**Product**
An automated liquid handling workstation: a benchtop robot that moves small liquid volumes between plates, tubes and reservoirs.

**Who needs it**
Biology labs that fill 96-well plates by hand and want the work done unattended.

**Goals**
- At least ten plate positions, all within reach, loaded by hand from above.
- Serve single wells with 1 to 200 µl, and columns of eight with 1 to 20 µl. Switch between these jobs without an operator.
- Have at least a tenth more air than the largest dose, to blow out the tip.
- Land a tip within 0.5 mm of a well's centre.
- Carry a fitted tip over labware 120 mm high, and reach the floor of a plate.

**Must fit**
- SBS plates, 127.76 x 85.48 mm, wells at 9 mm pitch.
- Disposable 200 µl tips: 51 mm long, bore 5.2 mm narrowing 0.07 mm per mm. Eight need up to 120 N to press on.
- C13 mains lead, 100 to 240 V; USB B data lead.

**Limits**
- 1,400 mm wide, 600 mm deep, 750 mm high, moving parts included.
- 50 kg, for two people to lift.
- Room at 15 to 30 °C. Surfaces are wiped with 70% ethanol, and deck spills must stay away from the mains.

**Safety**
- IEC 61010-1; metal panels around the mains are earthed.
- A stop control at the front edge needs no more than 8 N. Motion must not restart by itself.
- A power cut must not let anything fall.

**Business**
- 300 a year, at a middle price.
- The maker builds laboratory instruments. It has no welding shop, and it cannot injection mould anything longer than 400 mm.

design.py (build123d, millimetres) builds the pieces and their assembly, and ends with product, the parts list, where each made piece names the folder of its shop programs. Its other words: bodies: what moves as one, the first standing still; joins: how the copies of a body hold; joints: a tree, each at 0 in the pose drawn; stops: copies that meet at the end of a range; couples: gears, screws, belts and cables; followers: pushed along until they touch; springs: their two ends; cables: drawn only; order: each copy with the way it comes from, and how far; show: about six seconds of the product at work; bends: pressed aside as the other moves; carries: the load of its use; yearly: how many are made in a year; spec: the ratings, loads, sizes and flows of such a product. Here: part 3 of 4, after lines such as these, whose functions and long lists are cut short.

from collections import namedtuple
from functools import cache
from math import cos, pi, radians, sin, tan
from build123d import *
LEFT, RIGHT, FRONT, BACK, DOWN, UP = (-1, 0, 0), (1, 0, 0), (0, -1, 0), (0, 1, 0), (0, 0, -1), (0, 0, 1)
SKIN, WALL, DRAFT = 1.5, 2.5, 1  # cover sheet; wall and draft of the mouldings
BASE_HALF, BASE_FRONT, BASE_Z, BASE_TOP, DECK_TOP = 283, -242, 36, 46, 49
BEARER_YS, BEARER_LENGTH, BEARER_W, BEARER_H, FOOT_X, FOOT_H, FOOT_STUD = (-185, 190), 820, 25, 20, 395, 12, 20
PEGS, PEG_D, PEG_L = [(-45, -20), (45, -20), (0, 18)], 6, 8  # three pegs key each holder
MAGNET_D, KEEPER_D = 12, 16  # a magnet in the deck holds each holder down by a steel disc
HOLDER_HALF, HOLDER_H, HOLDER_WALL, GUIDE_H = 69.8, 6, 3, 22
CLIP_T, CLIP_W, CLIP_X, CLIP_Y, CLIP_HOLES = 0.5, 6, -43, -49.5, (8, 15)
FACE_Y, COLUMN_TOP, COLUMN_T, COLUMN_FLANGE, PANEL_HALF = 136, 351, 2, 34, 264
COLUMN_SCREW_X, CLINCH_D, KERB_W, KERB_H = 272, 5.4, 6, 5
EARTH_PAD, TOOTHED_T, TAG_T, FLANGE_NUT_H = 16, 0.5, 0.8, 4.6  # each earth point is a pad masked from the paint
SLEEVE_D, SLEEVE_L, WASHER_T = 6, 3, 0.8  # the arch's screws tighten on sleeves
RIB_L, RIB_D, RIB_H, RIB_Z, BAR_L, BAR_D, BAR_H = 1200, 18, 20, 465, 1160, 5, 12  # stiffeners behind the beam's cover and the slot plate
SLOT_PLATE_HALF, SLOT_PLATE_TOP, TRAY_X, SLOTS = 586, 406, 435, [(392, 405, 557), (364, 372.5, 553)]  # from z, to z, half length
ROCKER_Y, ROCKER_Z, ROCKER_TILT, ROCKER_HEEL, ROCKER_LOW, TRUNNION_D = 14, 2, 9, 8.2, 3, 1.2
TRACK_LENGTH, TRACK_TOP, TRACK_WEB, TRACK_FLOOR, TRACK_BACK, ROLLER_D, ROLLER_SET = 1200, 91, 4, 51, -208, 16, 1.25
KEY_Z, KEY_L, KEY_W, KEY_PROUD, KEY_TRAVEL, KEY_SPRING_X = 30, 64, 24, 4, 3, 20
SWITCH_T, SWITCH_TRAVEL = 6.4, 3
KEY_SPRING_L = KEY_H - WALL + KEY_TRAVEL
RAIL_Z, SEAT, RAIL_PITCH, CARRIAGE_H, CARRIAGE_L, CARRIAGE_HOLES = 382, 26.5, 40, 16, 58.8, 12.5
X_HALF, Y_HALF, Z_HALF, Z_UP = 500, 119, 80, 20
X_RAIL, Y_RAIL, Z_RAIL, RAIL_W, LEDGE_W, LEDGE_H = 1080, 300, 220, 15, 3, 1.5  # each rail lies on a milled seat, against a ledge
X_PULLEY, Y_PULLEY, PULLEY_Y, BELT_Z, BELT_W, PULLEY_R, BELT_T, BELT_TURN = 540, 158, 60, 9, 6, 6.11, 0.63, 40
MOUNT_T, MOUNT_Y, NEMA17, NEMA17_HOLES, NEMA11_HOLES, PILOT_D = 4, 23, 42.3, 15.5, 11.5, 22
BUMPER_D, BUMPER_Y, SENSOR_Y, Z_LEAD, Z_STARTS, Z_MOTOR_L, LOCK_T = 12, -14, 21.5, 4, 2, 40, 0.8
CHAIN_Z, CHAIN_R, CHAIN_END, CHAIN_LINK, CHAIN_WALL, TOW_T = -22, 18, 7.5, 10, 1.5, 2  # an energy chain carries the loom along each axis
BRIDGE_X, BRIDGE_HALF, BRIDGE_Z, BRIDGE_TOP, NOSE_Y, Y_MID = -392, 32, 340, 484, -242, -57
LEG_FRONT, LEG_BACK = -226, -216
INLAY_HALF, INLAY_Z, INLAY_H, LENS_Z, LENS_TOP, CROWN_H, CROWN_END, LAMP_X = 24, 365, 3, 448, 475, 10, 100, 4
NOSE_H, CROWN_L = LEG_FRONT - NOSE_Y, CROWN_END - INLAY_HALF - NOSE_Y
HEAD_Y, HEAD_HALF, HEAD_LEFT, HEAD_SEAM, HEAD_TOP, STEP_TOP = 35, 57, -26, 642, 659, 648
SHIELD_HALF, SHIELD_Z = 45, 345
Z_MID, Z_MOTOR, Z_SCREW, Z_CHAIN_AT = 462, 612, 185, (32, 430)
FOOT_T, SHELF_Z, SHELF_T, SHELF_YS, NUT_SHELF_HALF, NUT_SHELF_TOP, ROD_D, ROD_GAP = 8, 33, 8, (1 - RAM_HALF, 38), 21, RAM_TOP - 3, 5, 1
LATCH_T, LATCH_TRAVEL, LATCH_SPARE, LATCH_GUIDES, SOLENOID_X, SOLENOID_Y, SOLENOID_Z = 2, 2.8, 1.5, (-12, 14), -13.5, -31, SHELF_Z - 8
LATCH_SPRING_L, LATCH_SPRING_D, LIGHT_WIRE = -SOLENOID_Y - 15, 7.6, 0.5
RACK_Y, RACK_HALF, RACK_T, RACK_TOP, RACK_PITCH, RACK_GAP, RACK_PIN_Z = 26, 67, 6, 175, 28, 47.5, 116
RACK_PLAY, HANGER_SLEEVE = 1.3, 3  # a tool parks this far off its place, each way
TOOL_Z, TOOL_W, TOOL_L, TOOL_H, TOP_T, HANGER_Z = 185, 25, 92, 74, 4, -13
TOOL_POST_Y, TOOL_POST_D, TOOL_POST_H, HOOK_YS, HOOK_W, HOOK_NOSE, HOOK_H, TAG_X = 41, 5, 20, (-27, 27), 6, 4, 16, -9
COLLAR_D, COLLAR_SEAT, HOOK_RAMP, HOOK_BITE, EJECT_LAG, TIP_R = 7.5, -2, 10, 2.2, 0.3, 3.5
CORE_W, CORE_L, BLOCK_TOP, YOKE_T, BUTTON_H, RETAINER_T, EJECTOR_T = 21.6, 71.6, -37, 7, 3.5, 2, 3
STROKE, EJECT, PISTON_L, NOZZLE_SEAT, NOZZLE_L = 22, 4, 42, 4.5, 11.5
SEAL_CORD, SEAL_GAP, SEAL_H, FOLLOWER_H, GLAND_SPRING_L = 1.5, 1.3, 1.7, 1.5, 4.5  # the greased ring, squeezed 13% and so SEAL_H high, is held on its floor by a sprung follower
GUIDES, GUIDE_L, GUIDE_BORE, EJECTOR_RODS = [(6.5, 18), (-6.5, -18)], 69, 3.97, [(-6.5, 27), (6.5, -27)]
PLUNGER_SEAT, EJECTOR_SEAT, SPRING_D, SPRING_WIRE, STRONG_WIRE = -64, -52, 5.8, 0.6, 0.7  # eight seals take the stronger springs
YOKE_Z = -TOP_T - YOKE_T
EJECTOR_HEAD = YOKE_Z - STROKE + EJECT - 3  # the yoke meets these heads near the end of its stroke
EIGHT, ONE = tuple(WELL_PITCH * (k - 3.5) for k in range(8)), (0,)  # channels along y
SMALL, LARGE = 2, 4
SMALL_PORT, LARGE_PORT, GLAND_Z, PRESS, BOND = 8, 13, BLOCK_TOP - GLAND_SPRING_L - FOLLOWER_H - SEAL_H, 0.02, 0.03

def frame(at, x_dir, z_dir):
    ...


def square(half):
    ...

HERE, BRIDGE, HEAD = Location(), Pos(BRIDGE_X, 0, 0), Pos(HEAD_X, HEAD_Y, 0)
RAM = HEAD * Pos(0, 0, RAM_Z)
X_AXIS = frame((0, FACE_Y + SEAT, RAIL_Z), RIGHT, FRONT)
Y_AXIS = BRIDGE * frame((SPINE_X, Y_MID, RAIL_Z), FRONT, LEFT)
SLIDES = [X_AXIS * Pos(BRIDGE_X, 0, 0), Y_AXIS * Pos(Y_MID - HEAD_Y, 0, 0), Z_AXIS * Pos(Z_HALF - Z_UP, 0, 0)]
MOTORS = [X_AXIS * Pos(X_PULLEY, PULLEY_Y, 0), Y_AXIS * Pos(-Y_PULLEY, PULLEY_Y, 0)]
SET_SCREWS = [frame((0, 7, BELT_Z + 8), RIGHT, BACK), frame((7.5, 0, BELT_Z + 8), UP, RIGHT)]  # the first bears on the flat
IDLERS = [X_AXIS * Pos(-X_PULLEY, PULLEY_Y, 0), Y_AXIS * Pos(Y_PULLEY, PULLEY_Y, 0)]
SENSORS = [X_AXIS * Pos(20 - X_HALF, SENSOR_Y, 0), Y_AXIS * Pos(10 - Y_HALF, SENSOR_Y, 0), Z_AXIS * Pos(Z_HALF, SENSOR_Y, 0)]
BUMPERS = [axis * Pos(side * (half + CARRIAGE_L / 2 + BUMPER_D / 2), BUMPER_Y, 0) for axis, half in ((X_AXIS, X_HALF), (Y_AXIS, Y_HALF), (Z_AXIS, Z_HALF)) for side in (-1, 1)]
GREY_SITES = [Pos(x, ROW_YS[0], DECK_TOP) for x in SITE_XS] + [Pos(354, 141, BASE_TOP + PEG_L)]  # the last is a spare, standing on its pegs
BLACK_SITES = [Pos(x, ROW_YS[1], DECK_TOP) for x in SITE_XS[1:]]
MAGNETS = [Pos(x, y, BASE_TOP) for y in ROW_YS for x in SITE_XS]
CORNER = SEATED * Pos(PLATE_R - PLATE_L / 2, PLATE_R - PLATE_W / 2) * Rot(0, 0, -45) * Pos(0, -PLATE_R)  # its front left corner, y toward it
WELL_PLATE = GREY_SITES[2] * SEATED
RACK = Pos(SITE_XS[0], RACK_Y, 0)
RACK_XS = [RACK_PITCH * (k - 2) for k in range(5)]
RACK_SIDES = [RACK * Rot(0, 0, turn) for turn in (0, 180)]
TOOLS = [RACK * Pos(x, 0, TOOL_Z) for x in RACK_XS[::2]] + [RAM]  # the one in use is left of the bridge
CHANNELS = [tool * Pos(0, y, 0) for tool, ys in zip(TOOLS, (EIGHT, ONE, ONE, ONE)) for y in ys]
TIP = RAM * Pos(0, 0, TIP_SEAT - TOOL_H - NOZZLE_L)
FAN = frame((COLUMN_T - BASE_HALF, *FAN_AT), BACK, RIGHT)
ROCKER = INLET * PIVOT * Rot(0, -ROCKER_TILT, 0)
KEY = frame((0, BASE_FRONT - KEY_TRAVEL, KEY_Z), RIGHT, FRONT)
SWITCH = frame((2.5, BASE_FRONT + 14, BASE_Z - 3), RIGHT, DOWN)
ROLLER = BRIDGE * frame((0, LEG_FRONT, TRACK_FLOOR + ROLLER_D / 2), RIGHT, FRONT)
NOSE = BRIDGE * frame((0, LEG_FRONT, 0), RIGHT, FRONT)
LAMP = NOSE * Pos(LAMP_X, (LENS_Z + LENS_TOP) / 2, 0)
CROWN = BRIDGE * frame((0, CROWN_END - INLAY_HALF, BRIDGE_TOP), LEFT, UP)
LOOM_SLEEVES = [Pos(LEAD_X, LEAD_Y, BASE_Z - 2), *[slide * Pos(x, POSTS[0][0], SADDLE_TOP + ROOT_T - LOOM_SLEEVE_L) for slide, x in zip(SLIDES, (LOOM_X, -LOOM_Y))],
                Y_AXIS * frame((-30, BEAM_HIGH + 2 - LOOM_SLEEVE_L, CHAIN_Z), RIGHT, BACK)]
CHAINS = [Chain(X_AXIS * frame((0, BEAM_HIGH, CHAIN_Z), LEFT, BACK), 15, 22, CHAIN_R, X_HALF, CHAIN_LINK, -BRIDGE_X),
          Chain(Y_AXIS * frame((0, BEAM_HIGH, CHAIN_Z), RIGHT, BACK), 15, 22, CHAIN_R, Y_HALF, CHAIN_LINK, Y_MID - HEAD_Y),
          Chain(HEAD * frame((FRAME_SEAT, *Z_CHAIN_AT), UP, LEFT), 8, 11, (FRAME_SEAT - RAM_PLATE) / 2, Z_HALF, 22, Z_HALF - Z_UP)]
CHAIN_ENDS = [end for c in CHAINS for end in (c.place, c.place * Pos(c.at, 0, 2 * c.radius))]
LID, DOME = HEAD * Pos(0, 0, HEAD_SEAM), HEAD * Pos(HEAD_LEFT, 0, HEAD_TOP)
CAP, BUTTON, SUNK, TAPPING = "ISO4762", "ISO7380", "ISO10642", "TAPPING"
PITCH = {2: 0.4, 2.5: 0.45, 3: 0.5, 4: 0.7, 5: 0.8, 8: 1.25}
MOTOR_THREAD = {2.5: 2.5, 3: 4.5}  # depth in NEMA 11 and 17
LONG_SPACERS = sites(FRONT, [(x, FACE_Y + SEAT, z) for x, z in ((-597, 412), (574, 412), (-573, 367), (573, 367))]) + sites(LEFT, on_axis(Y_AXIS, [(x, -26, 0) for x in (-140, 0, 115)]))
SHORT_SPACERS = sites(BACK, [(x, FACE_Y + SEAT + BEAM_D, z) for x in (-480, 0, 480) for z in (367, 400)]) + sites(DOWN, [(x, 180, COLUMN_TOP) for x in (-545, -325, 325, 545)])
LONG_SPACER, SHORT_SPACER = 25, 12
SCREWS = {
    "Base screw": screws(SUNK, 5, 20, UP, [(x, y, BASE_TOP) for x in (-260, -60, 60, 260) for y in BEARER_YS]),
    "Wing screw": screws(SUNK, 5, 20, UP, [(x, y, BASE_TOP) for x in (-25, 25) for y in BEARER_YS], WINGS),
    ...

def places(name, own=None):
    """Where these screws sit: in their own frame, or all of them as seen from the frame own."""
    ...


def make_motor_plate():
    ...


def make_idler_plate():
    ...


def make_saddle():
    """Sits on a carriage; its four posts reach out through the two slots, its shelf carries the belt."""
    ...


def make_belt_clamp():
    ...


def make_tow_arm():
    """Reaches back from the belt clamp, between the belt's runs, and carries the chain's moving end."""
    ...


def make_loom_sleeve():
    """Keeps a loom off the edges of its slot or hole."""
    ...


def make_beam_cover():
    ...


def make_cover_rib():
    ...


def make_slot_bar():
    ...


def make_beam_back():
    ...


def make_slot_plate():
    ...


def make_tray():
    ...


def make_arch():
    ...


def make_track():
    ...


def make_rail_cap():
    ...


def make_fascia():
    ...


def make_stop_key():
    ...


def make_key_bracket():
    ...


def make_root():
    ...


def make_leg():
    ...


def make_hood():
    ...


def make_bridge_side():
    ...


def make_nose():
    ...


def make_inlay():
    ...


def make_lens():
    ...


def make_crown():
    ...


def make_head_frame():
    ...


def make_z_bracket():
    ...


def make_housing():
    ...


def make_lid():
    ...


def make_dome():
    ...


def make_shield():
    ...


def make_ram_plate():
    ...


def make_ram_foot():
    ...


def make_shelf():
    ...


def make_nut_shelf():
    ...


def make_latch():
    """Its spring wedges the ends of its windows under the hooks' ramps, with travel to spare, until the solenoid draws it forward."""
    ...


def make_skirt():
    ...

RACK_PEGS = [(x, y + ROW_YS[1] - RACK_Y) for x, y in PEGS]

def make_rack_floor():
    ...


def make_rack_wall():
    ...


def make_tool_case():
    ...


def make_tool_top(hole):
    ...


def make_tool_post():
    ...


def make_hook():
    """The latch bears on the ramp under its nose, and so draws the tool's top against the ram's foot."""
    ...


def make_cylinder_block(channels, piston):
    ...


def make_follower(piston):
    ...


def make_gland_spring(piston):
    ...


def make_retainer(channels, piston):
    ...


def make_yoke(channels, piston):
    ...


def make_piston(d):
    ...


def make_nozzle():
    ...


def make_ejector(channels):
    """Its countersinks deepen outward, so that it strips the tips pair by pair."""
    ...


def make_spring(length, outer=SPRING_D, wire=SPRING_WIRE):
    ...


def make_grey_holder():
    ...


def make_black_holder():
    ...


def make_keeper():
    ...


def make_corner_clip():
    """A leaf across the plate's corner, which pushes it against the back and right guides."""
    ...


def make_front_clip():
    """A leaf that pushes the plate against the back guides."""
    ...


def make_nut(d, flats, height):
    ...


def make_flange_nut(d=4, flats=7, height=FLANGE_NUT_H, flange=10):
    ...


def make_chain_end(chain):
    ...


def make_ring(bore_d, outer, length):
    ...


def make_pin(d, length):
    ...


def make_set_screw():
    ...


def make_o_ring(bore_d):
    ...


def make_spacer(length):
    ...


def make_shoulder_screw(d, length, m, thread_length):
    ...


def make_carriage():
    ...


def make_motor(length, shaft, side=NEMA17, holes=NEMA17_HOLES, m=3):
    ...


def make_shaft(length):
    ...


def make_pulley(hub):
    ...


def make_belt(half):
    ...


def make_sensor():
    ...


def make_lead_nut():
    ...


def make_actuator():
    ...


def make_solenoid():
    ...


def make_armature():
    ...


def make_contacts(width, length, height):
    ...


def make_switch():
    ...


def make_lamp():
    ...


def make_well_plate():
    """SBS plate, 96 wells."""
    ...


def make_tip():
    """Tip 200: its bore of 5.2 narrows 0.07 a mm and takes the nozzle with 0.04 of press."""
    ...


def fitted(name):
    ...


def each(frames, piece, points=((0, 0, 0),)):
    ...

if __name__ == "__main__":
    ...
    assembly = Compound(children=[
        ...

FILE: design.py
        SLIDES[0] * make_carriage(),  # X carriage-1
        SLIDES[1] * make_carriage(),  # Y carriage-1
        SLIDES[2] * make_carriage(),  # Z carriage-1
        *each(BUMPERS, make_ring(5, BUMPER_D, 10)),  # Bumper
        *each(BUMPERS, make_shoulder_screw(5, 10, 4, 8)),  # Bumper screw
        *each(SENSORS, make_sensor()),  # Home sensor
        *each(MOTORS, make_motor_plate()),  # Motor plate
        MOTORS[0] * make_motor(40, 5),  # X motor-1
        MOTORS[0] * make_shaft(40),  # X motor shaft-1
        MOTORS[1] * make_motor(34, 5),  # Y motor-1
        MOTORS[1] * make_shaft(34),  # Y motor shaft-1
        *each(MOTORS, make_pulley(7)),  # Pulley
        *each([m * p for m in MOTORS for p in SET_SCREWS], make_set_screw()),  # Set screw
        *each([IDLERS[0], IDLERS[1] * Location((0, 0, MOUNT_T), (0, 180, 0))], make_idler_plate()),  # Idler plate
        *each(IDLERS, make_pulley(0)),  # Idler
        *each(IDLERS, make_shoulder_screw(5, 10, 4, 8), [(0, 0, MOUNT_T)]),  # Idler axle
        *each(IDLERS, make_nut(4, 7, 3.2), [(0, 0, -3.2)]),  # Idler nut
        X_AXIS * make_belt(X_PULLEY),  # X belt-1
        Y_AXIS * make_belt(Y_PULLEY),  # Y belt-1
        *each(SLIDES[:2], make_saddle()),  # Saddle
        *each(SLIDES[:2], make_belt_clamp()),  # Belt clamp
        *each(LOOM_SLEEVES, make_loom_sleeve()),  # Loom sleeve
        *each(SLIDES[:2], make_tow_arm()),  # Tow arm
        CHAIN_ENDS[0] * make_chain_end(CHAINS[0]),  # X chain-1
        CHAIN_ENDS[1] * make_chain_end(CHAINS[0]),  # X chain end-1
        CHAIN_ENDS[2] * make_chain_end(CHAINS[1]),  # Y chain-1
        CHAIN_ENDS[3] * make_chain_end(CHAINS[1]),  # Y chain end-1
        CHAIN_ENDS[4] * make_chain_end(CHAINS[2]),  # Z chain-1
        CHAIN_ENDS[5] * make_chain_end(CHAINS[2]),  # Z chain end-1
        *each(LONG_SPACERS, make_spacer(LONG_SPACER)),  # Long spacer
        *each(SHORT_SPACERS, make_spacer(SHORT_SPACER)),  # Short spacer
        HERE * make_beam_cover(),  # Beam cover-1
        Pos(0, FACE_Y + SKIN + RIB_D / 2, RIB_Z) * make_cover_rib(),  # Cover rib-1
        HERE * make_beam_back(),  # Beam back-1
        HERE * make_slot_plate(),  # Slot plate-1
        Pos(0, FACE_Y + SKIN + BAR_D / 2, RAIL_Z) * make_slot_bar(),  # Slot bar-1
        *each([Pos(x, 0, 0) for x in (-TRAY_X, TRAY_X)], make_tray()),  # Tray
        HERE * make_arch(),  # Arch-1
        *each(places("Arch screw"), make_ring(3.2, SLEEVE_D, SLEEVE_L), [(0, 0, -SKIN - SLEEVE_L)]),  # Arch sleeve
        *each(places("Arch screw"), make_ring(3.2, 9, WASHER_T), [(0, 0, -SKIN - SLEEVE_L - WASHER_T)]),  # Arch washer
        *each(places("Arch screw"), make_nut(3, 5.5, 2.4), [(0, 0, -SKIN - SLEEVE_L - WASHER_T - 2.4)]),  # Arch nut
        HERE * make_track(),  # Track-1
        HERE * make_rail_cap(),  # Rail cap-1
        HERE * make_fascia(),  # Fascia-1
        KEY * make_stop_key(),  # Stop key-1
        *each([KEY], make_spring(KEY_SPRING_L, wire=LIGHT_WIRE), [(x, 0, -KEY_TRAVEL) for x in (-KEY_SPRING_X, KEY_SPRING_X)]),  # Key spring
        HERE * make_key_bracket(),  # Key bracket-1
        SWITCH * make_switch(),  # Stop switch-1
        SWITCH * frame((-2.5, 5.9, SWITCH_T / 2), RIGHT, BACK) * make_pin(2, 5),  # Stop switch plunger-1
        BRIDGE * make_root(),  # Root-1
        BRIDGE * make_leg(),  # Leg-1
        ROLLER * make_ring(5, 8, 1),  # Roller shim-1
        ROLLER * Pos(0, 0, 1) * make_ring(5, 8.5, 5),  # Roller inner ring-1
        ROLLER * Pos(0, 0, 1) * make_ring(8.6, ROLLER_D, 5),  # Roller outer ring-1
        ROLLER * Location((0, 0, LEG_FRONT - LEG_BACK), (180, 0, 0)) * make_flange_nut(5, 8, 5, 11.8),  # Roller nut-1
        BRIDGE * make_hood(),  # Hood-1
        BRIDGE * make_bridge_side(),  # Bridge side-1
        NOSE * make_nose(),  # Nose-1
        NOSE * Pos(0, INLAY_Z + INLAY_HALF, NOSE_H) * make_inlay(),  # Inlay-1
        NOSE * Pos(0, LENS_Z, NOSE_H) * make_lens(),  # Lens-1
        LAMP * make_lamp(),  # Status LED-1
        CROWN * make_crown(),  # Crown-1
        HEAD * make_head_frame(),  # Head frame-1
        HEAD * make_z_bracket(),  # Z bracket-1
        HEAD * frame((0, 0, Z_MOTOR), RIGHT, DOWN) * make_motor(Z_MOTOR_L, 8),  # Z motor-1
        HEAD * Pos(0, 0, Z_MOTOR - Z_SCREW) * make_pin(8, Z_SCREW + Z_MOTOR_L - 2),  # Z lead screw-1
        RAM * Pos(0, 0, NUT_SHELF_TOP) * make_lead_nut(),  # Z nut-1
        HEAD * make_housing(),  # Housing-1
        LID * make_lid(),  # Head cap-1
        DOME * make_dome(),  # Dome-1
        HEAD * frame((HEAD_LEFT, 0, SHIELD_Z), FRONT, LEFT) * make_shield(),  # Shield-1
        RAM * make_ram_plate(),  # Ram plate-1
        RAM * make_ram_foot(),  # Ram foot-1
        RAM * make_shelf(),  # Shelf-1
        RAM * make_nut_shelf(),  # Nut shelf-1
        *each(places("Ram screw", HERE) + places("Solenoid screw", HERE), make_ring(3.1, 6.2, LOCK_T), [(0, 0, -LOCK_T)]),  # Lock washer
        RAM * make_skirt(),  # Skirt-1
        RAM * frame((0, 0, SHELF_Z + SHELF_T), RIGHT, DOWN) * make_actuator(),  # Plunger actuator-1
        RAM * Pos(0, 0, ROD_GAP) * make_pin(ROD_D, SHELF_Z + SHELF_T + 30 - ROD_GAP),  # Push rod-1
        RAM * make_latch(),  # Latch-1
        *each([RAM], make_shoulder_screw(4, 2.5, 3, 7), [(0, y, FOOT_T) for y in LATCH_GUIDES]),  # Latch guide
        RAM * Pos(SOLENOID_X, SOLENOID_Y, SOLENOID_Z) * make_solenoid(),  # Solenoid-1
        RAM * frame((SOLENOID_X, 0, SOLENOID_Z), RIGHT, FRONT) * make_armature(),  # Solenoid plunger-1
        RAM * frame((SOLENOID_X, 0, SOLENOID_Z), RIGHT, FRONT) * make_spring(LATCH_SPRING_L, LATCH_SPRING_D),  # Latch spring-1
        RAM * Pos(TAG_X, 0, 0) * make_contacts(5.1, 32.1, 7.5),  # Contact block-1
        RACK * make_rack_floor(),  # Rack floor-1
        *each([RACK], make_pin(PEG_D, 14), [(x, y, DECK_TOP - PEG_L) for x, y in RACK_PEGS]),  # Rack peg
        *each(RACK_SIDES, make_rack_wall()),  # Rack wall
        *each([RACK * frame((x, -RACK_GAP - RACK_T, RACK_PIN_Z), RIGHT, BACK) for x in RACK_XS], make_pin(4, 10)),  # Rack pin
        *each(TOOLS, make_tool_case()),  # Tool case
        *each(places("Hanger screw", HERE), make_ring(3.2, 5, HANGER_SLEEVE), [(0, 0, -HANGER_SLEEVE)]),  # Hanger sleeve
        TOOLS[0] * make_tool_top(SMALL_PORT),  # Top 8-1
        *each(TOOLS[1:], make_tool_top(LARGE_PORT)),  # Top 1
        *each(TOOLS, make_tool_post(), [(0, y, 0) for y in (-TOOL_POST_Y, TOOL_POST_Y)]),  # Tool post
        *each(TOOLS, make_hook(), [(0, y, 0) for y in HOOK_YS]),  # Hook
        *each(TOOLS, make_contacts(3.3, 29.9, 1), [(TAG_X, 0, -1)]),  # Tool tag

        TOOLS[0] * make_cylinder_block(EIGHT, SMALL),  # Block 8x20-1
        TOOLS[1] * make_cylinder_block(ONE, SMALL),  # Block 1x20-1
        *each(TOOLS[2:], make_cylinder_block(ONE, LARGE)),  # Block 1x200
        TOOLS[0] * make_retainer(EIGHT, SMALL),  # Retainer 8x20-1
        TOOLS[1] * make_retainer(ONE, SMALL),  # Retainer 1x20-1
        *each(TOOLS[2:], make_retainer(ONE, LARGE)),  # Retainer 1x200
        TOOLS[0] * make_yoke(EIGHT, SMALL),  # Yoke 8x20-1
        TOOLS[1] * make_yoke(ONE, SMALL),  # Yoke 1x20-1
        *each(TOOLS[2:], make_yoke(ONE, LARGE)),  # Yoke 1x200
        *each(CHANNELS[:-2], make_piston(SMALL), [(0, 0, -TOP_T)]),  # Small piston
        *each(CHANNELS[-2:], make_piston(LARGE), [(0, 0, -TOP_T)]),  # Large piston
        *each(CHANNELS[:-2], make_o_ring(SMALL), [(0, 0, GLAND_Z + SEAL_CORD / 2)]),  # Small seal
        *each(CHANNELS[-2:], make_o_ring(LARGE), [(0, 0, GLAND_Z + SEAL_CORD / 2)]),  # Large seal
        *each(CHANNELS[:-2], make_follower(SMALL), [(0, 0, GLAND_Z + SEAL_H)]),  # Small follower
        *each(CHANNELS[-2:], make_follower(LARGE), [(0, 0, GLAND_Z + SEAL_H)]),  # Large follower
        *each(CHANNELS[:-2], make_gland_spring(SMALL), [(0, 0, BLOCK_TOP - GLAND_SPRING_L)]),  # Small gland spring
        *each(CHANNELS[-2:], make_gland_spring(LARGE), [(0, 0, BLOCK_TOP - GLAND_SPRING_L)]),  # Large gland spring
        *each(CHANNELS, make_nozzle(), [(0, 0, -TOOL_H)]),  # Nozzle
        *each(TOOLS, make_pin(4, GUIDE_L), [(x, y, -TOOL_H) for x, y in GUIDES]),  # Guide pin
        *each(TOOLS[:1], make_spring(YOKE_Z - PLUNGER_SEAT, wire=STRONG_WIRE), [(x, y, PLUNGER_SEAT) for x, y in GUIDES]),  # Plunger spring 8
        *each(TOOLS[1:], make_spring(YOKE_Z - PLUNGER_SEAT), [(x, y, PLUNGER_SEAT) for x, y in GUIDES]),  # Plunger spring
        TOOLS[0] * make_ejector(EIGHT),  # Ejector 8-1
        *each(TOOLS[1:], make_ejector(ONE)),  # Ejector 1
        *each(TOOLS, make_spring(EJECTOR_HEAD - EJECTOR_SEAT, wire=LIGHT_WIRE), [(x, y, EJECTOR_SEAT) for x, y in EJECTOR_RODS]),  # Ejector spring
        *each(GREY_SITES, make_grey_holder()),  # Grey holder
        *each(BLACK_SITES, make_black_holder()),  # Black holder
        *each(GREY_SITES + BLACK_SITES, make_keeper()),  # Keeper
        *each([site * CORNER for site in GREY_SITES], make_corner_clip()),  # Corner clip
        *each(BLACK_SITES, make_front_clip(), [(CLIP_X, 0, HOLDER_H)]),  # Front clip
        WELL_PLATE * make_well_plate(),  # Well plate-1
        TIP * make_tip(),  # Tip-1
        *fitted("Base screw"),  # Base screw
        *fitted("Wing screw"),  # Wing screw
        *fitted("Deck screw"),  # Deck screw
        *fitted("Wing deck screw"),  # Wing deck screw
        *fitted("Column screw"),  # Column screw
        *fitted("Beam screw"),  # Beam screw
        *fitted("Panel screw"),  # Panel screw
        *fitted("Back screw"),  # Back screw
        *fitted("Supply screw"),  # Supply screw
        *fitted("Board screw"),  # Board screw
        *fitted("Fan screw"),  # Fan screw
        *fitted("Socket screw"),  # Socket screw
        *fitted("Base earth screw"),  # Base earth screw
        *fitted("Chain screw"),  # Chain screw
        *fitted("X rail screw"),  # X rail screw
        *fitted("Y rail screw"),  # Y rail screw
        *fitted("Z rail screw"),  # Z rail screw
        *fitted("Sensor screw"),  # Sensor screw
        *fitted("Motor screw"),  # Motor screw
        *fitted("Mount screw"),  # Mount screw
        *fitted("X tension screw"),  # X tension screw
        *fitted("Y tension screw"),  # Y tension screw
        *fitted("Saddle screw"),  # Saddle screw
        *fitted("Clamp screw"),  # Clamp screw
        *fitted("Post screw"),  # Post screw
        *fitted("Cover screw"),  # Cover screw
        *fitted("Arch screw"),  # Arch screw
        *fitted("Track screw"),  # Track screw
        *fitted("Fascia screw"),  # Fascia screw
        *fitted("Cap screw"),  # Cap screw
        *fitted("Bracket screw"),  # Bracket screw
        *fitted("Switch screw"),  # Switch screw
        *fitted("Spine screw"),  # Spine screw
        *fitted("Leg screw"),  # Leg screw
        *fitted("Roller screw"),  # Roller screw
        *fitted("Nose screw"),  # Nose screw
        *fitted("Crown screw"),  # Crown screw
        *fitted("Hood screw"),  # Hood screw
        *fitted("Z bracket screw"),  # Z bracket screw
        *fitted("Z motor screw"),  # Z motor screw
        *fitted("Housing screw"),  # Housing screw
        *fitted("Lid screw"),  # Lid screw
        *fitted("Dome screw"),  # Dome screw
        *fitted("Ram screw"),  # Ram screw
        *fitted("Foot screw"),  # Foot screw
        *fitted("Shelf screw"),  # Shelf screw
        *fitted("Nut shelf screw"),  # Nut shelf screw
        *fitted("Nut screw"),  # Nut screw
        *fitted("Actuator screw"),  # Actuator screw
        *fitted("Solenoid screw"),  # Solenoid screw
        *fitted("Latch screw"),  # Latch screw
        *fitted("Skirt screw"),  # Skirt screw
        *fitted("Rack screw"),  # Rack screw
        *fitted("Hook screw"),  # Hook screw
        *fitted("Retainer screw"),  # Retainer screw
        *fitted("Ejector screw"),  # Ejector screw
        *fitted("Block screw"),  # Block screw
        *fitted("Hanger screw"),  # Hanger screw
        *fitted("Grey clip screw"),  # Grey clip screw
        *fitted("Black clip screw"),  # Black clip screw
    ])

ALU, SHEET, EXTRUDED, STAINLESS, SPRING = "aluminium 6061-T6", "aluminium 5052-H32", "aluminium 6063-T6", "stainless steel 304", "stainless spring steel 301"
BEIGE, GREY, BLACK = "#c9c5ba paint", "#5c5e61 paint", "black"
MADE = [
    (ALU, GREY, "Base, Wing"),
    (ALU, BEIGE, "Leg"),
    (ALU, BLACK, "Saddle, Rack floor, Rack wall"),
    (ALU, "aluminium", "Bearer, Motor plate, Idler plate, Belt clamp, Ram plate, Ram foot, Shelf, Nut shelf, Top 8, Top 1, Block 8x20, Block 1x20, Block 1x200"),
    (SHEET, "aluminium", "Deck, Wing deck"),
    (SHEET, BEIGE, "Front panel, Back panel, Beam cover, Beam back, Slot plate, Tray, Hood, Bridge side, Housing, Skirt"),
    (EXTRUDED, BLACK, "Beam, Spine, Slot bar"),
    (EXTRUDED, "dark grey", "Track"),
    (EXTRUDED, "aluminium", "Key bracket, Root, Z bracket, Cover rib"),
    (EXTRUDED, BEIGE, "Head frame, Tool case"),
    ("steel DC01", BEIGE, "Left side, Right side"),
    (STAINLESS, "stainless steel", "Latch, Hook, Retainer 8x20, Retainer 1x20, Retainer 1x200, Ejector 8, Ejector 1, Key spring, Latch spring, Plunger spring, Ejector spring"),
    (STAINLESS, "stainless steel", "Tow arm, Plunger spring 8, Small gland spring, Large gland spring"),
    ("stainless steel 430", "stainless steel", "Keeper"),
    ("stainless steel 303", "stainless steel", "Tool post, Nozzle, Small piston, Large piston"),
    ("brass C360", "brass", "Yoke 8x20, Yoke 1x20, Yoke 1x200"),
    (SPRING, "stainless steel", "Corner clip, Front clip"),
    ("ABS", "#5c5e61 plastic", "Arch, Grey holder, Inlay, Crown, Dome, Shield"),
    ("ABS", "#1f1f23 plastic", "Black holder"),
    ("ABS", "#c9c5ba plastic", "Fascia, Stop key, Nose, Head cap"),
    ("PVC", "#5c5e61 plastic", "Rail cap, Loom sleeve"),
    ("PVC", "white plastic", "Strip"),
    ("PTFE", "white plastic", "Small follower, Large follower"),
    ("PC", "#dfe3da plastic", "Lens"),
    ("FR4", "green", "Controller board"),
]


def threads(d, length, points, male=False):
    return {"threads": [{"male": male, "d": d, "pitch": PITCH[d], "from": [x, y, z], "to": [x, y, z - length]} for x, y, z in points]}


def unit(name, material, finish, grams, **more):
    return {"bought": name, "material": material, "finish": finish, "grams": grams, **more}


def rail_unit(axis, length):
    name = f"profile rail and carriage miniature 15, long, {length} long, 6.37 kN"
    return {f"{axis} rail": unit(name, "bearing steel", "ground steel", round(1.06 * length)),
            f"{axis} carriage": unit(name, "bearing steel", "ground steel", 92, **threads(3, 4, [(x, y, CARRIAGE_H) for x, y in square(CARRIAGE_HOLES)]))}


def motor_unit(body, shaft, name, grams, m=3, holes=NEMA17_HOLES):
    return {body: unit(name, "laminated steel", "black paint", grams, **threads(m, MOTOR_THREAD[m], [(x, y, 0) for x, y in square(holes)])), shaft: unit(name, "stainless steel 303", "ground steel", 10)}


def chain_unit(axis, c):
    length = round(c.half + 2 * (c.spare - CHAIN_LINK) + pi * c.radius)
    name = f"energy chain {c.height} x {c.width} outside, radius {c.radius:g}, {length} long, with two end brackets and their tie combs"
    return dict.fromkeys((f"{axis} chain", f"{axis} chain end"), unit(name, "PA6", "black plastic", round(c.height * c.width / 200, 1)))


def spacer_unit(length):
    both = threads(3, 6, [(0, 0, 0)], True)["threads"] + threads(3, 6, [(0, 0, length)])["threads"]
    return unit(f"brass hexagon pillar M3, {length} long, with stud", "brass", "brass", length / 5, threads=both)


Z_DRIVE = f"external linear stepper NEMA 17, {Z_MOTOR_L} long, 24 V, 1.7 A, 0.42 N m, on preloaded thrust bearings for 400 N, with lead screw Tr8 x 4 (P2) x {Z_SCREW} and nut"
FAN_UNIT = "fan 24 V 2 W, 60 square, 25 deep"
INLET_UNIT = "IEC appliance inlet with fuse and two-pole switch, C14, 10 A, snap-in, 2 mm; rocker 5 N, on springs of free length 10.5, 0.75 N/mm"
SWITCH_UNIT = "long-stroke microswitch 20 x 10 x 6.4, 3 A 250 V, opens at 0.7, travel 3, solder lugs"
SOLENOID_UNIT = "pull solenoid 24 V, 12 W at 25% duty, frame 30 x 16 x 14, plunger tapped M3"
PIECES = {name: {"folder": name.lower().replace(" ", "_"), "material": material, "finish": finish} for material, finish, names in MADE for name in names.split(", ")}
PIECES |= {name: {"bought": f"TAPPING {s.d}x{s.length}" if s.kind == TAPPING else f"{s.kind} M{s.d}x{s.length}", "material": "stainless steel 304", "finish": "stainless steel"} for name, s in SCREWS.items()}
PIECES |= {name: {"bought": size} for name, size in {
    "Lock nut": "ISO4035 M8", "Idler nut": "ISO4032 M4", "Clinch nut": "CLINCH M4", "Main earth stud": "STUD M4x20", "Earth stud": "STUD M4x10", "Arch nut": "ISO4032 M3", "Board standoff": "STANDOFF M3x12", "Set screw": "ISO4026 M3x5", "Status LED": "LED 5",
    "Roller inner ring": "BEARING 625", "Roller outer ring": "BEARING 625", "Rack peg": "ISO2338 6x14", "Rack pin": "ISO2338 4x10", "Magnet": f"MAGNET {MAGNET_D}x3"}.items()}
PIECES |= {name: {"bought": f"ORING {d}x{SEAL_CORD}", "material": "rubber FKM"} for name, d in (("Small seal", SMALL), ("Large seal", LARGE))}
PIECES |= rail_unit("X", X_RAIL) | rail_unit("Y", Y_RAIL) | rail_unit("Z", Z_RAIL)
PIECES |= chain_unit("X", CHAINS[0]) | chain_unit("Y", CHAINS[1]) | chain_unit("Z", CHAINS[2])
PIECES |= motor_unit("X motor", "X motor shaft", "stepper motor NEMA 17, 40 long, 24 V, 1.7 A, 0.42 N m, detent torque 22 N mm", 280)
PIECES |= motor_unit("Y motor", "Y motor shaft", "stepper motor NEMA 17, 34 long, 24 V, 1.3 A, 0.26 N m", 220)
PIECES |= motor_unit("Plunger actuator", "Push rod", "captive linear stepper actuator, size 11, 28 x 32, stroke 25, 100 N, 0.003 mm a step, with rear home sensor 24 V NPN", 140, 2.5, NEMA11_HOLES)
PIECES |= motor_unit("Z motor", "Z lead screw", Z_DRIVE, 290) | {
    "Z lead screw": unit(Z_DRIVE, STAINLESS, "rolled steel", 62, threads=[{"male": True, "d": 8, "pitch": Z_LEAD / Z_STARTS, "from": [0, 0, 0], "to": [0, 0, Z_SCREW - 3]}]),
    "Z nut": unit(Z_DRIVE, "brass", "brass", 14, threads=[{"male": False, "d": 8, "pitch": Z_LEAD / Z_STARTS, "from": [0, 0, -10], "to": [0, 0, 5]}]),
    "Levelling foot": unit(f"levelling foot, fixed base M8 x {FOOT_STUD}, base 25, 100 kg", "zinc steel", "black plastic", 13, **threads(8, FOOT_STUD, [(0, 0, FOOT_STUD)], True)),
    "Bumper": unit("rubber sleeve 5 x 12 x 10", "rubber", "black rubber", 1.2),
    "Home sensor": unit("inductive proximity sensor 26 x 8 x 7, 24 V, NPN, side sensing 2.5 mm", "pbt", "black plastic", 6),
    "Pulley": unit("toothed pulley GT2, 20 teeth, bore 5, two set screws", "aluminium 6061", "aluminium", 6,
                   threads=[{"male": False, "d": 3, "pitch": 0.5, "from": [2.5 * x, 2.5 * y, BELT_Z + 8], "to": [8 * x, 8 * y, BELT_Z + 8]} for x, y in ((0, 1), (1, 0))]),
    "Idler": unit("idler pulley GT2 on two ball bearings, 20 teeth, 6 mm belt, bore 5", "aluminium 6061", "aluminium", 6),  # one piece with its bearings
    **dict.fromkeys(("Idler axle", "Bumper screw"), unit("shoulder screw 5 x 10, M4, 12.9", "alloy steel 12.9", "blackened steel", 4, **threads(4, 8, [(0, 0, 0)], True))),
    "Latch guide": unit("shoulder screw 4 x 2.5, M3 x 7", "alloy steel 12.9", "blackened steel", 2, **threads(3, 7, [(0, 0, 0)], True)),
    "X belt": unit(f"timing belt round-tooth 2 mm, 6 wide, endless, {4 * X_PULLEY + BELT_TURN} long", "rubber", "black rubber", 16, flexible=True),
    "Y belt": unit(f"timing belt round-tooth 2 mm, 6 wide, endless, {4 * Y_PULLEY + BELT_TURN} long", "rubber", "black rubber", 5, flexible=True),
    "Long spacer": spacer_unit(LONG_SPACER), "Short spacer": spacer_unit(SHORT_SPACER),
    "Arch sleeve": unit("aluminium round spacer M3 x 3, plain, outside 6", "aluminium 6061", "aluminium", 0.2),
    "Arch washer": unit("large washer ISO 7093 M3, 3.2 x 9 x 0.8", STAINLESS, "stainless steel", 0.35),
    "Roller shim": unit("shim ring 5 x 8 x 1", "steel", "steel", 0.3),
    "Solenoid": unit(SOLENOID_UNIT, "zinc steel", "zinc steel", 25, **threads(3, 1.2, [(0, y, 8) for y in (-7.5, 7.5)])),
    "Solenoid plunger": unit(SOLENOID_UNIT, "nickel-plated steel", "steel", 4, **threads(3, 6, [(0, 0, 6)])),
    "Contact block": unit("spring contact block, 2 gold pins of 1.5 stroke, 5 V", "pbt", "black plastic", 1),
    "Tool tag": unit("passive identity tag with 2 gold pads", "FR4", "#b5793c plastic", 0.5),
    "Power supply": unit("enclosed power supply 24 V 150 W, 6.5 A, input 100 to 240 V, 159 x 97 x 30", "aluminium", "aluminium", 480, **threads(3, 3, [(p.position.X, p.position.Y, 3) for p in places("Supply screw")])),
    "Fan": unit(FAN_UNIT, "pbt", "black plastic", 35), "Fan rotor": unit(FAN_UNIT, "pbt", "dark grey plastic", 25),
    "Mains inlet": unit(INLET_UNIT, "pa6", "black plastic", 27), "Mains rocker": unit(INLET_UNIT, "pc", "red plastic", 1.5),  # its drawer takes a T 3.15 A fuse
    "Rocker plunger": unit(INLET_UNIT, "pa6", "white plastic", 0.04), "Rocker spring": unit(INLET_UNIT, "spring steel", "steel", 0.04), "Contact blade": unit(INLET_UNIT, "brass", "silver", 0.22),
    "USB socket": unit("USB B panel socket with lead, 5 V", "pvc", "black plastic", 20, **threads(3, 5, [(x, 0, -COLUMN_T) for x in (-14, 14)])),
    "Earth tag": unit("ring terminal M4, 1.5 mm2", "copper", "tin", 0.6),
    "Toothed washer": unit("toothed lock washer M4, DIN 6798 A, 4.3 x 8 x 0.5", "spring steel", "zinc steel", 0.15),
    "Roller nut": unit("serrated flange nut M5, class 8, zinc plated", "zinc steel", "zinc steel", 1.8, **threads(5, 5, [(0, 0, 5)])),
    "Guide pin": unit(f"precision shaft 4 h6, hardened and ground, {GUIDE_L} long", "stainless steel 420", "ground steel", 6.7),
    "Hanger sleeve": unit("spacer sleeve 3.2 x 5 x 3", STAINLESS, "stainless steel", 0.3),
    "Kerb": unit(f"self-adhesive EPDM strip {KERB_W} x {KERB_H}, {2 * BASE_HALF} long", "rubber EPDM", "black rubber", 20),
    **dict.fromkeys(("Earth nut", "Fan nut"), unit("serrated flange nut M4, class 8, zinc plated", "zinc steel", "zinc steel", 1.2, **threads(4, FLANGE_NUT_H, [(0, 0, FLANGE_NUT_H)]))),
    "Lock washer": unit("spring lock washer M3, DIN 127 B, 3.1 x 6.2 x 0.8", "spring steel", "steel", 0.1),
    "Stop switch": unit(SWITCH_UNIT, "pbt", "black plastic", 1.6), "Stop switch plunger": unit(SWITCH_UNIT, "pbt", "red plastic", 0.02),
    "Well plate": unit("96-well microplate, SBS, 127.76 x 85.48 x 14.35", "PP", "#c8cbcc plastic", 45, prop=True),
    "Tip": unit("pipette tip 200 ul", "PP", "#e6e2b4 plastic", 0.3),
}
for name in ("Corner clip", "Front clip"):
    PIECES[name]["flexible"] = True
PIECES["Tool post"] |= threads(4, 6.5, [(0, 0, COLLAR_SEAT - 1.5)], True)
PIECES["Tool case"] |= threads(4, 7, [(0, y, -TOP_T) for y in (-TOOL_POST_Y, TOOL_POST_Y)])


def nos(name, first, last=None):
    return [f"{name}-{k}" for k in range(first, (last or first) + 1)]


def pair(name, k):
    return nos(name, 2 * k + 1, 2 * k + 2)


def put(way, travel, *copies):
    return {"put": [c if c[0] == "@" or c[-1].isdigit() and "-" in c else c + "-1" for c in copies], "from": way, "travel": travel}


def built(name, way, travel, *steps):
    return [{"group": name, "steps": list(steps)}, put(way, travel, "@" + name)]


def screw_in(name, frame_no=None, only=None, **more):
    """One step for each direction that these screws come from."""
    s, ways = SCREWS[name], {}
    for k, place in enumerate(f * p for f in s.frames for p in s.places):
        if frame_no in (None, k // len(s.places)) and (only is None or k + 1 in only):
            ways.setdefault(tuple(round(v) for v in Plane(place).z_dir), []).append(f"{name}-{k + 1}")
    return [put(way, s.length + 2, *copies) | more for way, copies in ways.items()]


def copies_in(steps):
    return [c for s in steps for c in (copies_in(s["steps"]) if "group" in s else s["put"]) if c[0] != "@"]


def screw_in_column(name, lift):
    return [{"put": nos(name, first, first + 1), "path": [[0, 0, lift], [inward, 0, 0], [0, 200, 0]]} for first, inward in ((1, 60), (3, -60))]


def guideway(axis, k, out):
    """The carriage is run aside for the screws that lie under it."""
    name, slide = f"{axis} rail screw", SLIDES[k].position
    at = [(SCREWS[name].frames[0] * p).position for p in SCREWS[name].places]
    under = [n + 1 for n, p in enumerate(at) if (p - slide).length < RAIL_PITCH]
    aside = {f"{axis} carriage-1": [round(v) for v in (at[len(at) // 2] - at[under[0] - 1]).normalized() * 2 * RAIL_PITCH]}
    return [put(out, 20, f"{axis} rail", f"{axis} carriage"), *screw_in(name, only=set(range(len(at) + 1)) - set(under)), *screw_in(name, only=under, aside=aside),
            put(out, 10, *pair("Bumper", k)), put(out, 22, *pair("Bumper screw", k)), put(out, 10, f"Home sensor-{k + 1}"), *screw_in("Sensor screw", k)]


def belt_drive(axis, k, out):
    n, back = k + 1, tuple(-v for v in out)
    return [*built(f"{axis} motor", out, 70, put(out, 10, f"Motor plate-{n}"), put(back, 30, f"{axis} motor", f"{axis} motor shaft"), *screw_in("Motor screw", k), put(out, 25, f"Pulley-{n}"),
                   *[put(way, 8, copy) for way, copy in zip((UP, (RIGHT, FRONT)[k]), pair("Set screw", k))]),
            *screw_in("Mount screw", k), put(out, 10, f"Idler plate-{n}"), *screw_in(f"{axis} tension screw"), put(out, 15, f"Idler-{n}"), put(out, 20, f"Idler axle-{n}"), put(back, 8, f"Idler nut-{n}")]


def chain_steps(axis, k, travel):
    return [put(UP, travel, f"{axis} chain", f"{axis} chain end"), *screw_in("Chain screw", 2 * k), *screw_in("Chain screw", 2 * k + 1)]


def saddle(axis, k, out):
    return [put(out, 30, f"Saddle-{k + 1}"), *screw_in("Saddle screw", k), {"put": [f"{axis} belt-1"], "in_place": "threaded"}, put(out, 25, f"Belt clamp-{k + 1}"),
            put(tuple(-v for v in out), 30, f"Tow arm-{k + 1}"), *screw_in("Clamp screw", k), *chain_steps(axis, k, 20)]


def channel_parts(size, first, last=None):
    return [nos(f"{size} {name}", first, last) for name in ("piston", "seal", "follower", "gland spring")]


Tool = namedtuple("Tool", "size top ejector springs nozzles pistons seals followers gland_springs")
TOOL_KITS = [Tool("8x20-1", "Top 8-1", "Ejector 8-1", pair("Plunger spring 8", 0), nos("Nozzle", 1, 8), *channel_parts("Small", 1, 8)),
             Tool("1x20-1", "Top 1-1", "Ejector 1-1", pair("Plunger spring", 0), nos("Nozzle", 9), *channel_parts("Small", 9)),
             *[Tool(f"1x200-{n}", f"Top 1-{n + 1}", f"Ejector 1-{n + 1}", pair("Plunger spring", n), nos("Nozzle", n + 9), *channel_parts("Large", n)) for n in (1, 2)]]


def tool_steps(k, t):
    return [put(UP, 10, f"Block {t.size}"), put(DOWN, 8, *t.nozzles), put(UP, 40, *pair("Guide pin", k)), *[put(UP, 10, *parts) for parts in (t.seals, t.followers, t.gland_springs)],
            put(UP, 40, f"Retainer {t.size}"), *screw_in("Retainer screw", k),
            put(UP, 25, *pair("Ejector spring", k)), put(DOWN, 15, t.ejector), *screw_in("Ejector screw", k), put(UP, 60, *t.springs),
            *built(f"yoke {k + 1}", UP, 45, put(UP, 10, f"Yoke {t.size}"), put(DOWN, 8, *t.pistons)), put(UP, 80, f"Tool case-{k + 1}"), *screw_in("Block screw", k),
            *built(f"top {k + 1}", UP, 10, put(UP, 10, t.top), put(UP, 5, *pair("Hook", k)), *screw_in("Hook screw", k), put(UP, 5, f"Tool tag-{k + 1}")), put(UP, 12, *pair("Tool post", k)),
            *[put(way, 5, copy) for way, copy in zip((FRONT, BACK), pair("Hanger sleeve", k))], *screw_in("Hanger screw", k)]


def side_steps(name, k, stud):
    return built(name.lower(), UP, 20, put(UP, 10, name), put(BACK, 5, *pair("Clinch nut", k)), put(FRONT, 5, *nos("Clinch nut", 3 * k + 5, 3 * k + 7)), put((LEFT, RIGHT)[k], 22, stud))


def earth(n, inward):
    return [put(inward, 20, f"{name}-{n}") for name in ("Toothed washer", "Earth tag", "Earth nut")]


def holder_steps(name, clip, fixing, k, keeper):
    return built(f"{name} {k + 1}", UP, 40, put(UP, 10, f"{name}-{k + 1}"), put(DOWN, 10, f"Keeper-{keeper + 1}"), put(UP, 25, f"{clip}-{k + 1}"), *screw_in(fixing, k))


LATCH = ["Latch-1", "Solenoid plunger-1", "Latch screw-1"]
BASE_STEPS = [put(UP, 20, "Base"), put(DOWN, 25, *nos("Bearer", 1, 2)), *screw_in("Base screw"), put(UP, 15, *nos("Wing", 1, 2)), *screw_in("Wing screw"),
              put(DOWN, 6, *nos("Lock nut", 1, 4)), put(DOWN, 28, *nos("Levelling foot", 1, 4)), put(UP, 10, "Deck", *nos("Wing deck", 1, 2)), *screw_in("Deck screw"), *screw_in("Wing deck screw"),
              *built("switch", DOWN, 30, put(DOWN, 10, "Key bracket"), put(DOWN, 25, "Stop switch", "Stop switch plunger"), *screw_in("Switch screw")), *screw_in("Bracket screw"),
              put(UP, 5, *nos("Magnet", 1, len(MAGNETS))), put(UP, 10, "Kerb"), put(UP, 15, "Loom sleeve"), *screw_in("Base earth screw"), *earth(5, UP)]
COLUMN_STEPS = [*side_steps("Left side", 0, "Main earth stud"), *side_steps("Right side", 1, "Earth stud-2"), *screw_in_column("Column screw", 14),
                *built("beam", UP, 20, put(UP, 10, "Beam"), *guideway("X", 0, FRONT), *belt_drive("X", 0, FRONT), *saddle("X", 0, FRONT)), *screw_in_column("Beam screw", -14),
                put(DOWN, 8, *nos("Short spacer", 7, 10)), put(DOWN, 20, *nos("Tray", 1, 2)),
                put(RIGHT, 40, "Fan", "Fan rotor"), *screw_in("Fan screw"), put(RIGHT, 10, *nos("Fan nut", 1, 4)), put(RIGHT, 40, "USB socket"), *screw_in("Socket screw"),
                *earth(1, RIGHT), *[put(RIGHT, 15, copy) for copy in (*nos("Earth tag", 6, 10), "Earth nut-6")], *earth(3, LEFT),
                put(LEFT, 40, "Mains inlet", "Mains rocker", *nos("Rocker plunger", 1, 2), *nos("Rocker spring", 1, 2), *nos("Contact blade", 1, 2)),
                *built("back", BACK, 60, put(BACK, 10, "Back panel"), put(BACK, 15, *nos("Board standoff", 1, 6)), put(BACK, 12, "Earth stud-1"), *earth(2, FRONT),
                       put(FRONT, 50, "Power supply"), *screw_in("Supply screw"), put(FRONT, 50, "Controller board"), *screw_in("Board screw")),
                *screw_in("Back screw"), *built("front", FRONT, 20, put(FRONT, 10, "Front panel"), put(FRONT, 12, "Earth stud-3"), *earth(4, BACK)), *screw_in("Panel screw"), put(UP, 10, "Strip"),
                put(FRONT, 8, *nos("Long spacer", 1, 4)), put(BACK, 8, *nos("Short spacer", 1, 6)), *built("slot plate", FRONT, 30, put(FRONT, 10, "Slot plate"), put(BACK, 10, "Slot bar")),
                *built("beam cover", FRONT, 90, put(FRONT, 10, "Beam cover"), put(BACK, 10, "Cover rib")),
                *built("arch", UP, 230, put(BACK, 10, "Beam back"), put(FRONT, 10, "Arch"), *screw_in("Arch screw"),
                       *[put(FRONT, 10, *nos(name, 1, 4)) for name in ("Arch sleeve", "Arch washer", "Arch nut")]), *screw_in("Cover screw", only=[1, 2, 3, 4, *range(8, 18)])]
SPINE_STEPS = [put(UP, 10, "Spine"), put(UP, 16, "Loom sleeve-4"), *guideway("Y", 1, LEFT), *belt_drive("Y", 1, LEFT),
               *built("leg", FRONT, 20, put(FRONT, 10, "Leg"), put(FRONT, 5, "Roller shim"), put(FRONT, 10, "Roller inner ring", "Roller outer ring"), *screw_in("Roller screw"), put(BACK, 12, "Roller nut"),
                      put(FRONT, 10, "Status LED")), *screw_in("Leg screw"),
               *built("nose", FRONT, 20, put(FRONT, 10, "Nose"), put(FRONT, 20, "Inlay"), put(FRONT, 10, "Lens")), *screw_in("Nose screw")]
BRIDGE_STEPS = [put(FRONT, 20, "Root"), *screw_in("Post screw", 0), put(FRONT, 16, "Loom sleeve-2"), *built("spine", UP, 100, *SPINE_STEPS, *saddle("Y", 1, LEFT)), *screw_in("Spine screw"),
                put(LEFT, 8, *nos("Long spacer", 5, 7)), put(LEFT, 70, "Bridge side"), *screw_in("Cover screw", only=[5, 6, 7]),
                *built("hood", UP, 150, put(UP, 10, "Hood"), put(UP, 10, "Crown"), *screw_in("Crown screw")), *screw_in("Hood screw")]
RAM_STEPS = [put(LEFT, 10, "Ram plate"), *built("foot", DOWN, 30, put(UP, 10, "Ram foot"), put(UP, 10, "Contact block"), put(UP, 10, "Latch"), put(UP, 10, *nos("Latch guide", 1, 2))), *screw_in("Foot screw"),
             *built("shelf", UP, 50, put(UP, 10, "Shelf"), put(UP, 45, "Plunger actuator", "Push rod"), *screw_in("Actuator screw"), put(DOWN, 20, "Solenoid", "Solenoid plunger"),
                    put(UP, 5, *nos("Lock washer", 5, 6)), *screw_in("Solenoid screw"), put(BACK, 20, "Latch spring")),
             *screw_in("Shelf screw"), *screw_in("Latch screw"), put(LEFT, 10, "Nut shelf"), *screw_in("Nut shelf screw"), put(UP, 15, "Z nut"), *screw_in("Nut screw")]
RAM_FIXING = [put(LEFT, 5, *nos("Lock washer", 1, 4)), *screw_in("Ram screw"), *chain_steps("Z", 2, 100), put(LEFT, 50, "Skirt"), *screw_in("Skirt screw")]
HEAD_STEPS = [*built("head frame", LEFT, 20, put(LEFT, 10, "Head frame"), *guideway("Z", 2, LEFT)), *screw_in("Post screw", 1), put(LEFT, 20, "Loom sleeve-3"),
              *built("ram", LEFT, 30, *RAM_STEPS), *RAM_FIXING,
              *built("Z motor", UP, 250, put(UP, 10, "Z bracket"), put(UP, 210, "Z motor", "Z lead screw"), *screw_in("Z motor screw")), *screw_in("Z bracket screw"),
              *built("housing", LEFT, 70, put(LEFT, 10, "Housing"), put(LEFT, 10, "Shield")), *screw_in("Housing screw"),
              *built("head cap", UP, 20, put(UP, 10, "Head cap"), put(UP, 10, "Dome"), *screw_in("Dome screw")), *screw_in("Lid screw")]
FRONT_STEPS = [put(FRONT, 45, "Track"), *screw_in("Track screw"), *built("fascia", FRONT, 20, put(UP, 10, "Fascia"), put(BACK, 20, "Stop key"), put(BACK, 12, *nos("Key spring", 1, 2))), *screw_in("Fascia screw"),
               put(UP, 15, "Rail cap"), *screw_in("Cap screw")]
DECK_STEPS = [*built("rack", UP, 20, put(UP, 10, "Rack floor"), put(DOWN, 8, *nos("Rack peg", 1, 3)), put(UP, 10, *nos("Rack wall", 1, 2)), put(FRONT, 12, *nos("Rack pin", 1, 5)), *screw_in("Rack screw")),
              *[s for k, t in enumerate(TOOL_KITS[:3]) for s in built(f"tool {k + 1}", UP, 85, *tool_steps(k, t))],
              {"group": "tool 4", "steps": tool_steps(3, TOOL_KITS[3])}, put(DOWN, 25, "@tool 4") | {"aside": {c: [0, -LATCH_TRAVEL, 0] for c in LATCH}}, put(DOWN, 10, "Tip"),
              *[s for k in range(len(GREY_SITES)) for s in holder_steps("Grey holder", "Corner clip", "Grey clip screw", k, k)],
              *[s for k in range(len(BLACK_SITES)) for s in holder_steps("Black holder", "Front clip", "Black clip screw", k, k + len(GREY_SITES))], put(UP, 30, "Well plate")]

# Bodies: a copy belongs to the last one that lists it.
CLAIMS = {
    "x pulley": ["X motor shaft-1", "Pulley-1", *pair("Set screw", 0)], "x idler": ["Idler-1"], "fan": ["Fan rotor-1"], "rocker": ["Mains rocker-1", *nos("Rocker spring", 1, 2)], "key": ["Stop key-1"], "switch": ["Stop switch plunger-1"],
    "bridge": ["X carriage-1", *copies_in(saddle("X", 0, FRONT) + BRIDGE_STEPS)],
    "y pulley": ["Y motor shaft-1", "Pulley-2", *pair("Set screw", 1)], "y idler": ["Idler-2"], "roller": ["Roller outer ring-1"],
    "head": ["Y carriage-1", *copies_in(saddle("Y", 1, LEFT) + HEAD_STEPS)], "z screw": ["Z lead screw-1"],
    "ram": ["Z carriage-1", *copies_in(RAM_STEPS + RAM_FIXING)], "rod": ["Push rod-1"], "latch": LATCH,
    "plate": ["Well plate-1"], "tip": ["Tip-1"], "holder": copies_in(holder_steps("Grey holder", "Corner clip", "Grey clip screw", 3, 3))}
for n in (1, 2):
    CLAIMS |= {f"click {n}": [f"Rocker plunger-{n}"], f"blade {n}": [f"Contact blade-{n}"]}
for k, t in enumerate(TOOL_KITS):
    CLAIMS |= {f"tool {k + 1}": copies_in(tool_steps(k, t)), f"yoke {k + 1}": [f"Yoke {t.size}", *t.pistons], f"ejector {k + 1}": [t.ejector, *pair("Ejector screw", k)]}
OWNER = {copy: body for body, copies in CLAIMS.items() for copy in copies} | {"X belt-1": "frame", "Y belt-1": "bridge"}
CARRIERS = ("frame", "bridge", "head", "ram")  # each chain runs from one of these to the next
for k, axis in enumerate("XYZ"):
    OWNER |= {copy: CARRIERS[k + end] for end, name in enumerate(("chain", "chain end")) for copy in (f"{axis} {name}-1", *pair("Chain screw", 2 * k + end))}


def point(place, *offset):
    return [round(v, 3) for v in (place * Pos(*offset or (0, 0, 0))).position]


def joint(name, kind, on, moves, at, axis, span=None, **more):
    return {"name": name, "type": kind, "on": on, "moves": moves, "at": at, "axis": axis, **({"range": span} if span else {}), **more}


def spring(copy, fixed, moving, start, end):
    return {"copy": copy, "from": [fixed, start], "to": [moving, end]}


X_RANGE, Y_RANGE, Z_RANGE = [-X_HALF - BRIDGE_X, X_HALF - BRIDGE_X], [Y_MID - Y_HALF - HEAD_Y, Y_MID + Y_HALF - HEAD_Y], [-Z_UP, 2 * Z_HALF - Z_UP]
ROD_STROKE = ROD_GAP + TOP_T - BUTTON_H + STROKE
JOINTS = [
    joint("x", "slide", "frame", "bridge", point(SLIDES[0]), RIGHT, X_RANGE), joint("x motor", "hinge", "frame", "x pulley", point(MOTORS[0]), FRONT), joint("x idler", "hinge", "frame", "x idler", point(IDLERS[0]), FRONT),
    joint("y", "slide", "bridge", "head", point(SLIDES[1]), BACK, Y_RANGE), joint("y motor", "hinge", "bridge", "y pulley", point(MOTORS[1]), LEFT), joint("y idler", "hinge", "bridge", "y idler", point(IDLERS[1]), LEFT),
    joint("z", "slide", "head", "ram", point(SLIDES[2]), DOWN, Z_RANGE), joint("z motor", "hinge", "head", "z screw", point(HEAD, 0, 0, Z_MOTOR), UP),
    joint("roller", "hinge", "bridge", "roller", point(ROLLER), BACK), joint("rod", "slide", "ram", "rod", point(RAM), DOWN, [0, ROD_STROKE], holds_by=["Plunger actuator-1", "Push rod-1"]),
    joint("latch", "slide", "ram", "latch", point(RAM, 0, 0, FOOT_T), FRONT, [0, LATCH_TRAVEL]),
    joint("fan", "hinge", "frame", "fan", point(FAN), RIGHT), joint("mains", "hinge", "frame", "rocker", point(ROCKER), UP, [0, 2 * ROCKER_TILT], holds_by=["Rocker plunger-1", "Contact blade-1"]),
    joint("stop", "slide", "frame", "key", point(KEY), BACK, [0, KEY_TRAVEL]), joint("stop switch", "slide", "frame", "switch", point(SWITCH, -2.5, 10.9, SWITCH_T / 2), BACK, [0, SWITCH_TRAVEL]),
    joint("plate", "slide", "frame", "plate", point(WELL_PLATE), UP, [0, 30], loose=True), joint("holder", "slide", "frame", "holder", point(GREY_SITES[3]), UP, [0, 40], loose=True)]
STOPS = [{"joint": name, "at": at, "between": [f"{name.upper()} carriage-1", f"Bumper-{k}"]} for name, span, ks in (("x", X_RANGE, (1, 2)), ("y", Y_RANGE, (4, 3)), ("z", Z_RANGE, (6, 5))) for at, k in zip(span, ks)]
STOPS += [{"joint": "latch", "at": 0, "between": ["Latch-1", "Hook-7"]}, {"joint": "latch", "at": LATCH_TRAVEL, "between": ["Latch-1", "Latch guide-1"]}]  # with no tool on, it goes on by LATCH_SPARE
STOPS += [{"joint": "stop", "at": 0, "between": ["Stop key-1", "Fascia-1"]}, {"joint": "stop", "at": KEY_TRAVEL, "between": ["Stop key-1", "Key bracket-1"]}]
STOPS += [{"joint": "mains", "at": at, "between": ["Mains rocker-1", "Mains inlet-1"]} for at in (0, 2 * ROCKER_TILT)]
FOLLOWERS = [{"joint": "stop switch", "between": ["Stop switch plunger-1", "Stop key-1"], "toward": -1}]
SPRINGS = [spring("Latch spring-1", "ram", "latch", point(RAM, SOLENOID_X, -LATCH_SPRING_L, SOLENOID_Z), point(RAM, SOLENOID_X, 0, SOLENOID_Z))]
SPRINGS += [spring(copy, "frame", "key", point(KEY, x, 0, -KEY_TRAVEL), point(KEY, x, 0, KEY_SPRING_L - KEY_TRAVEL)) for copy, x in zip(nos("Key spring", 1, 2), (-KEY_SPRING_X, KEY_SPRING_X))]
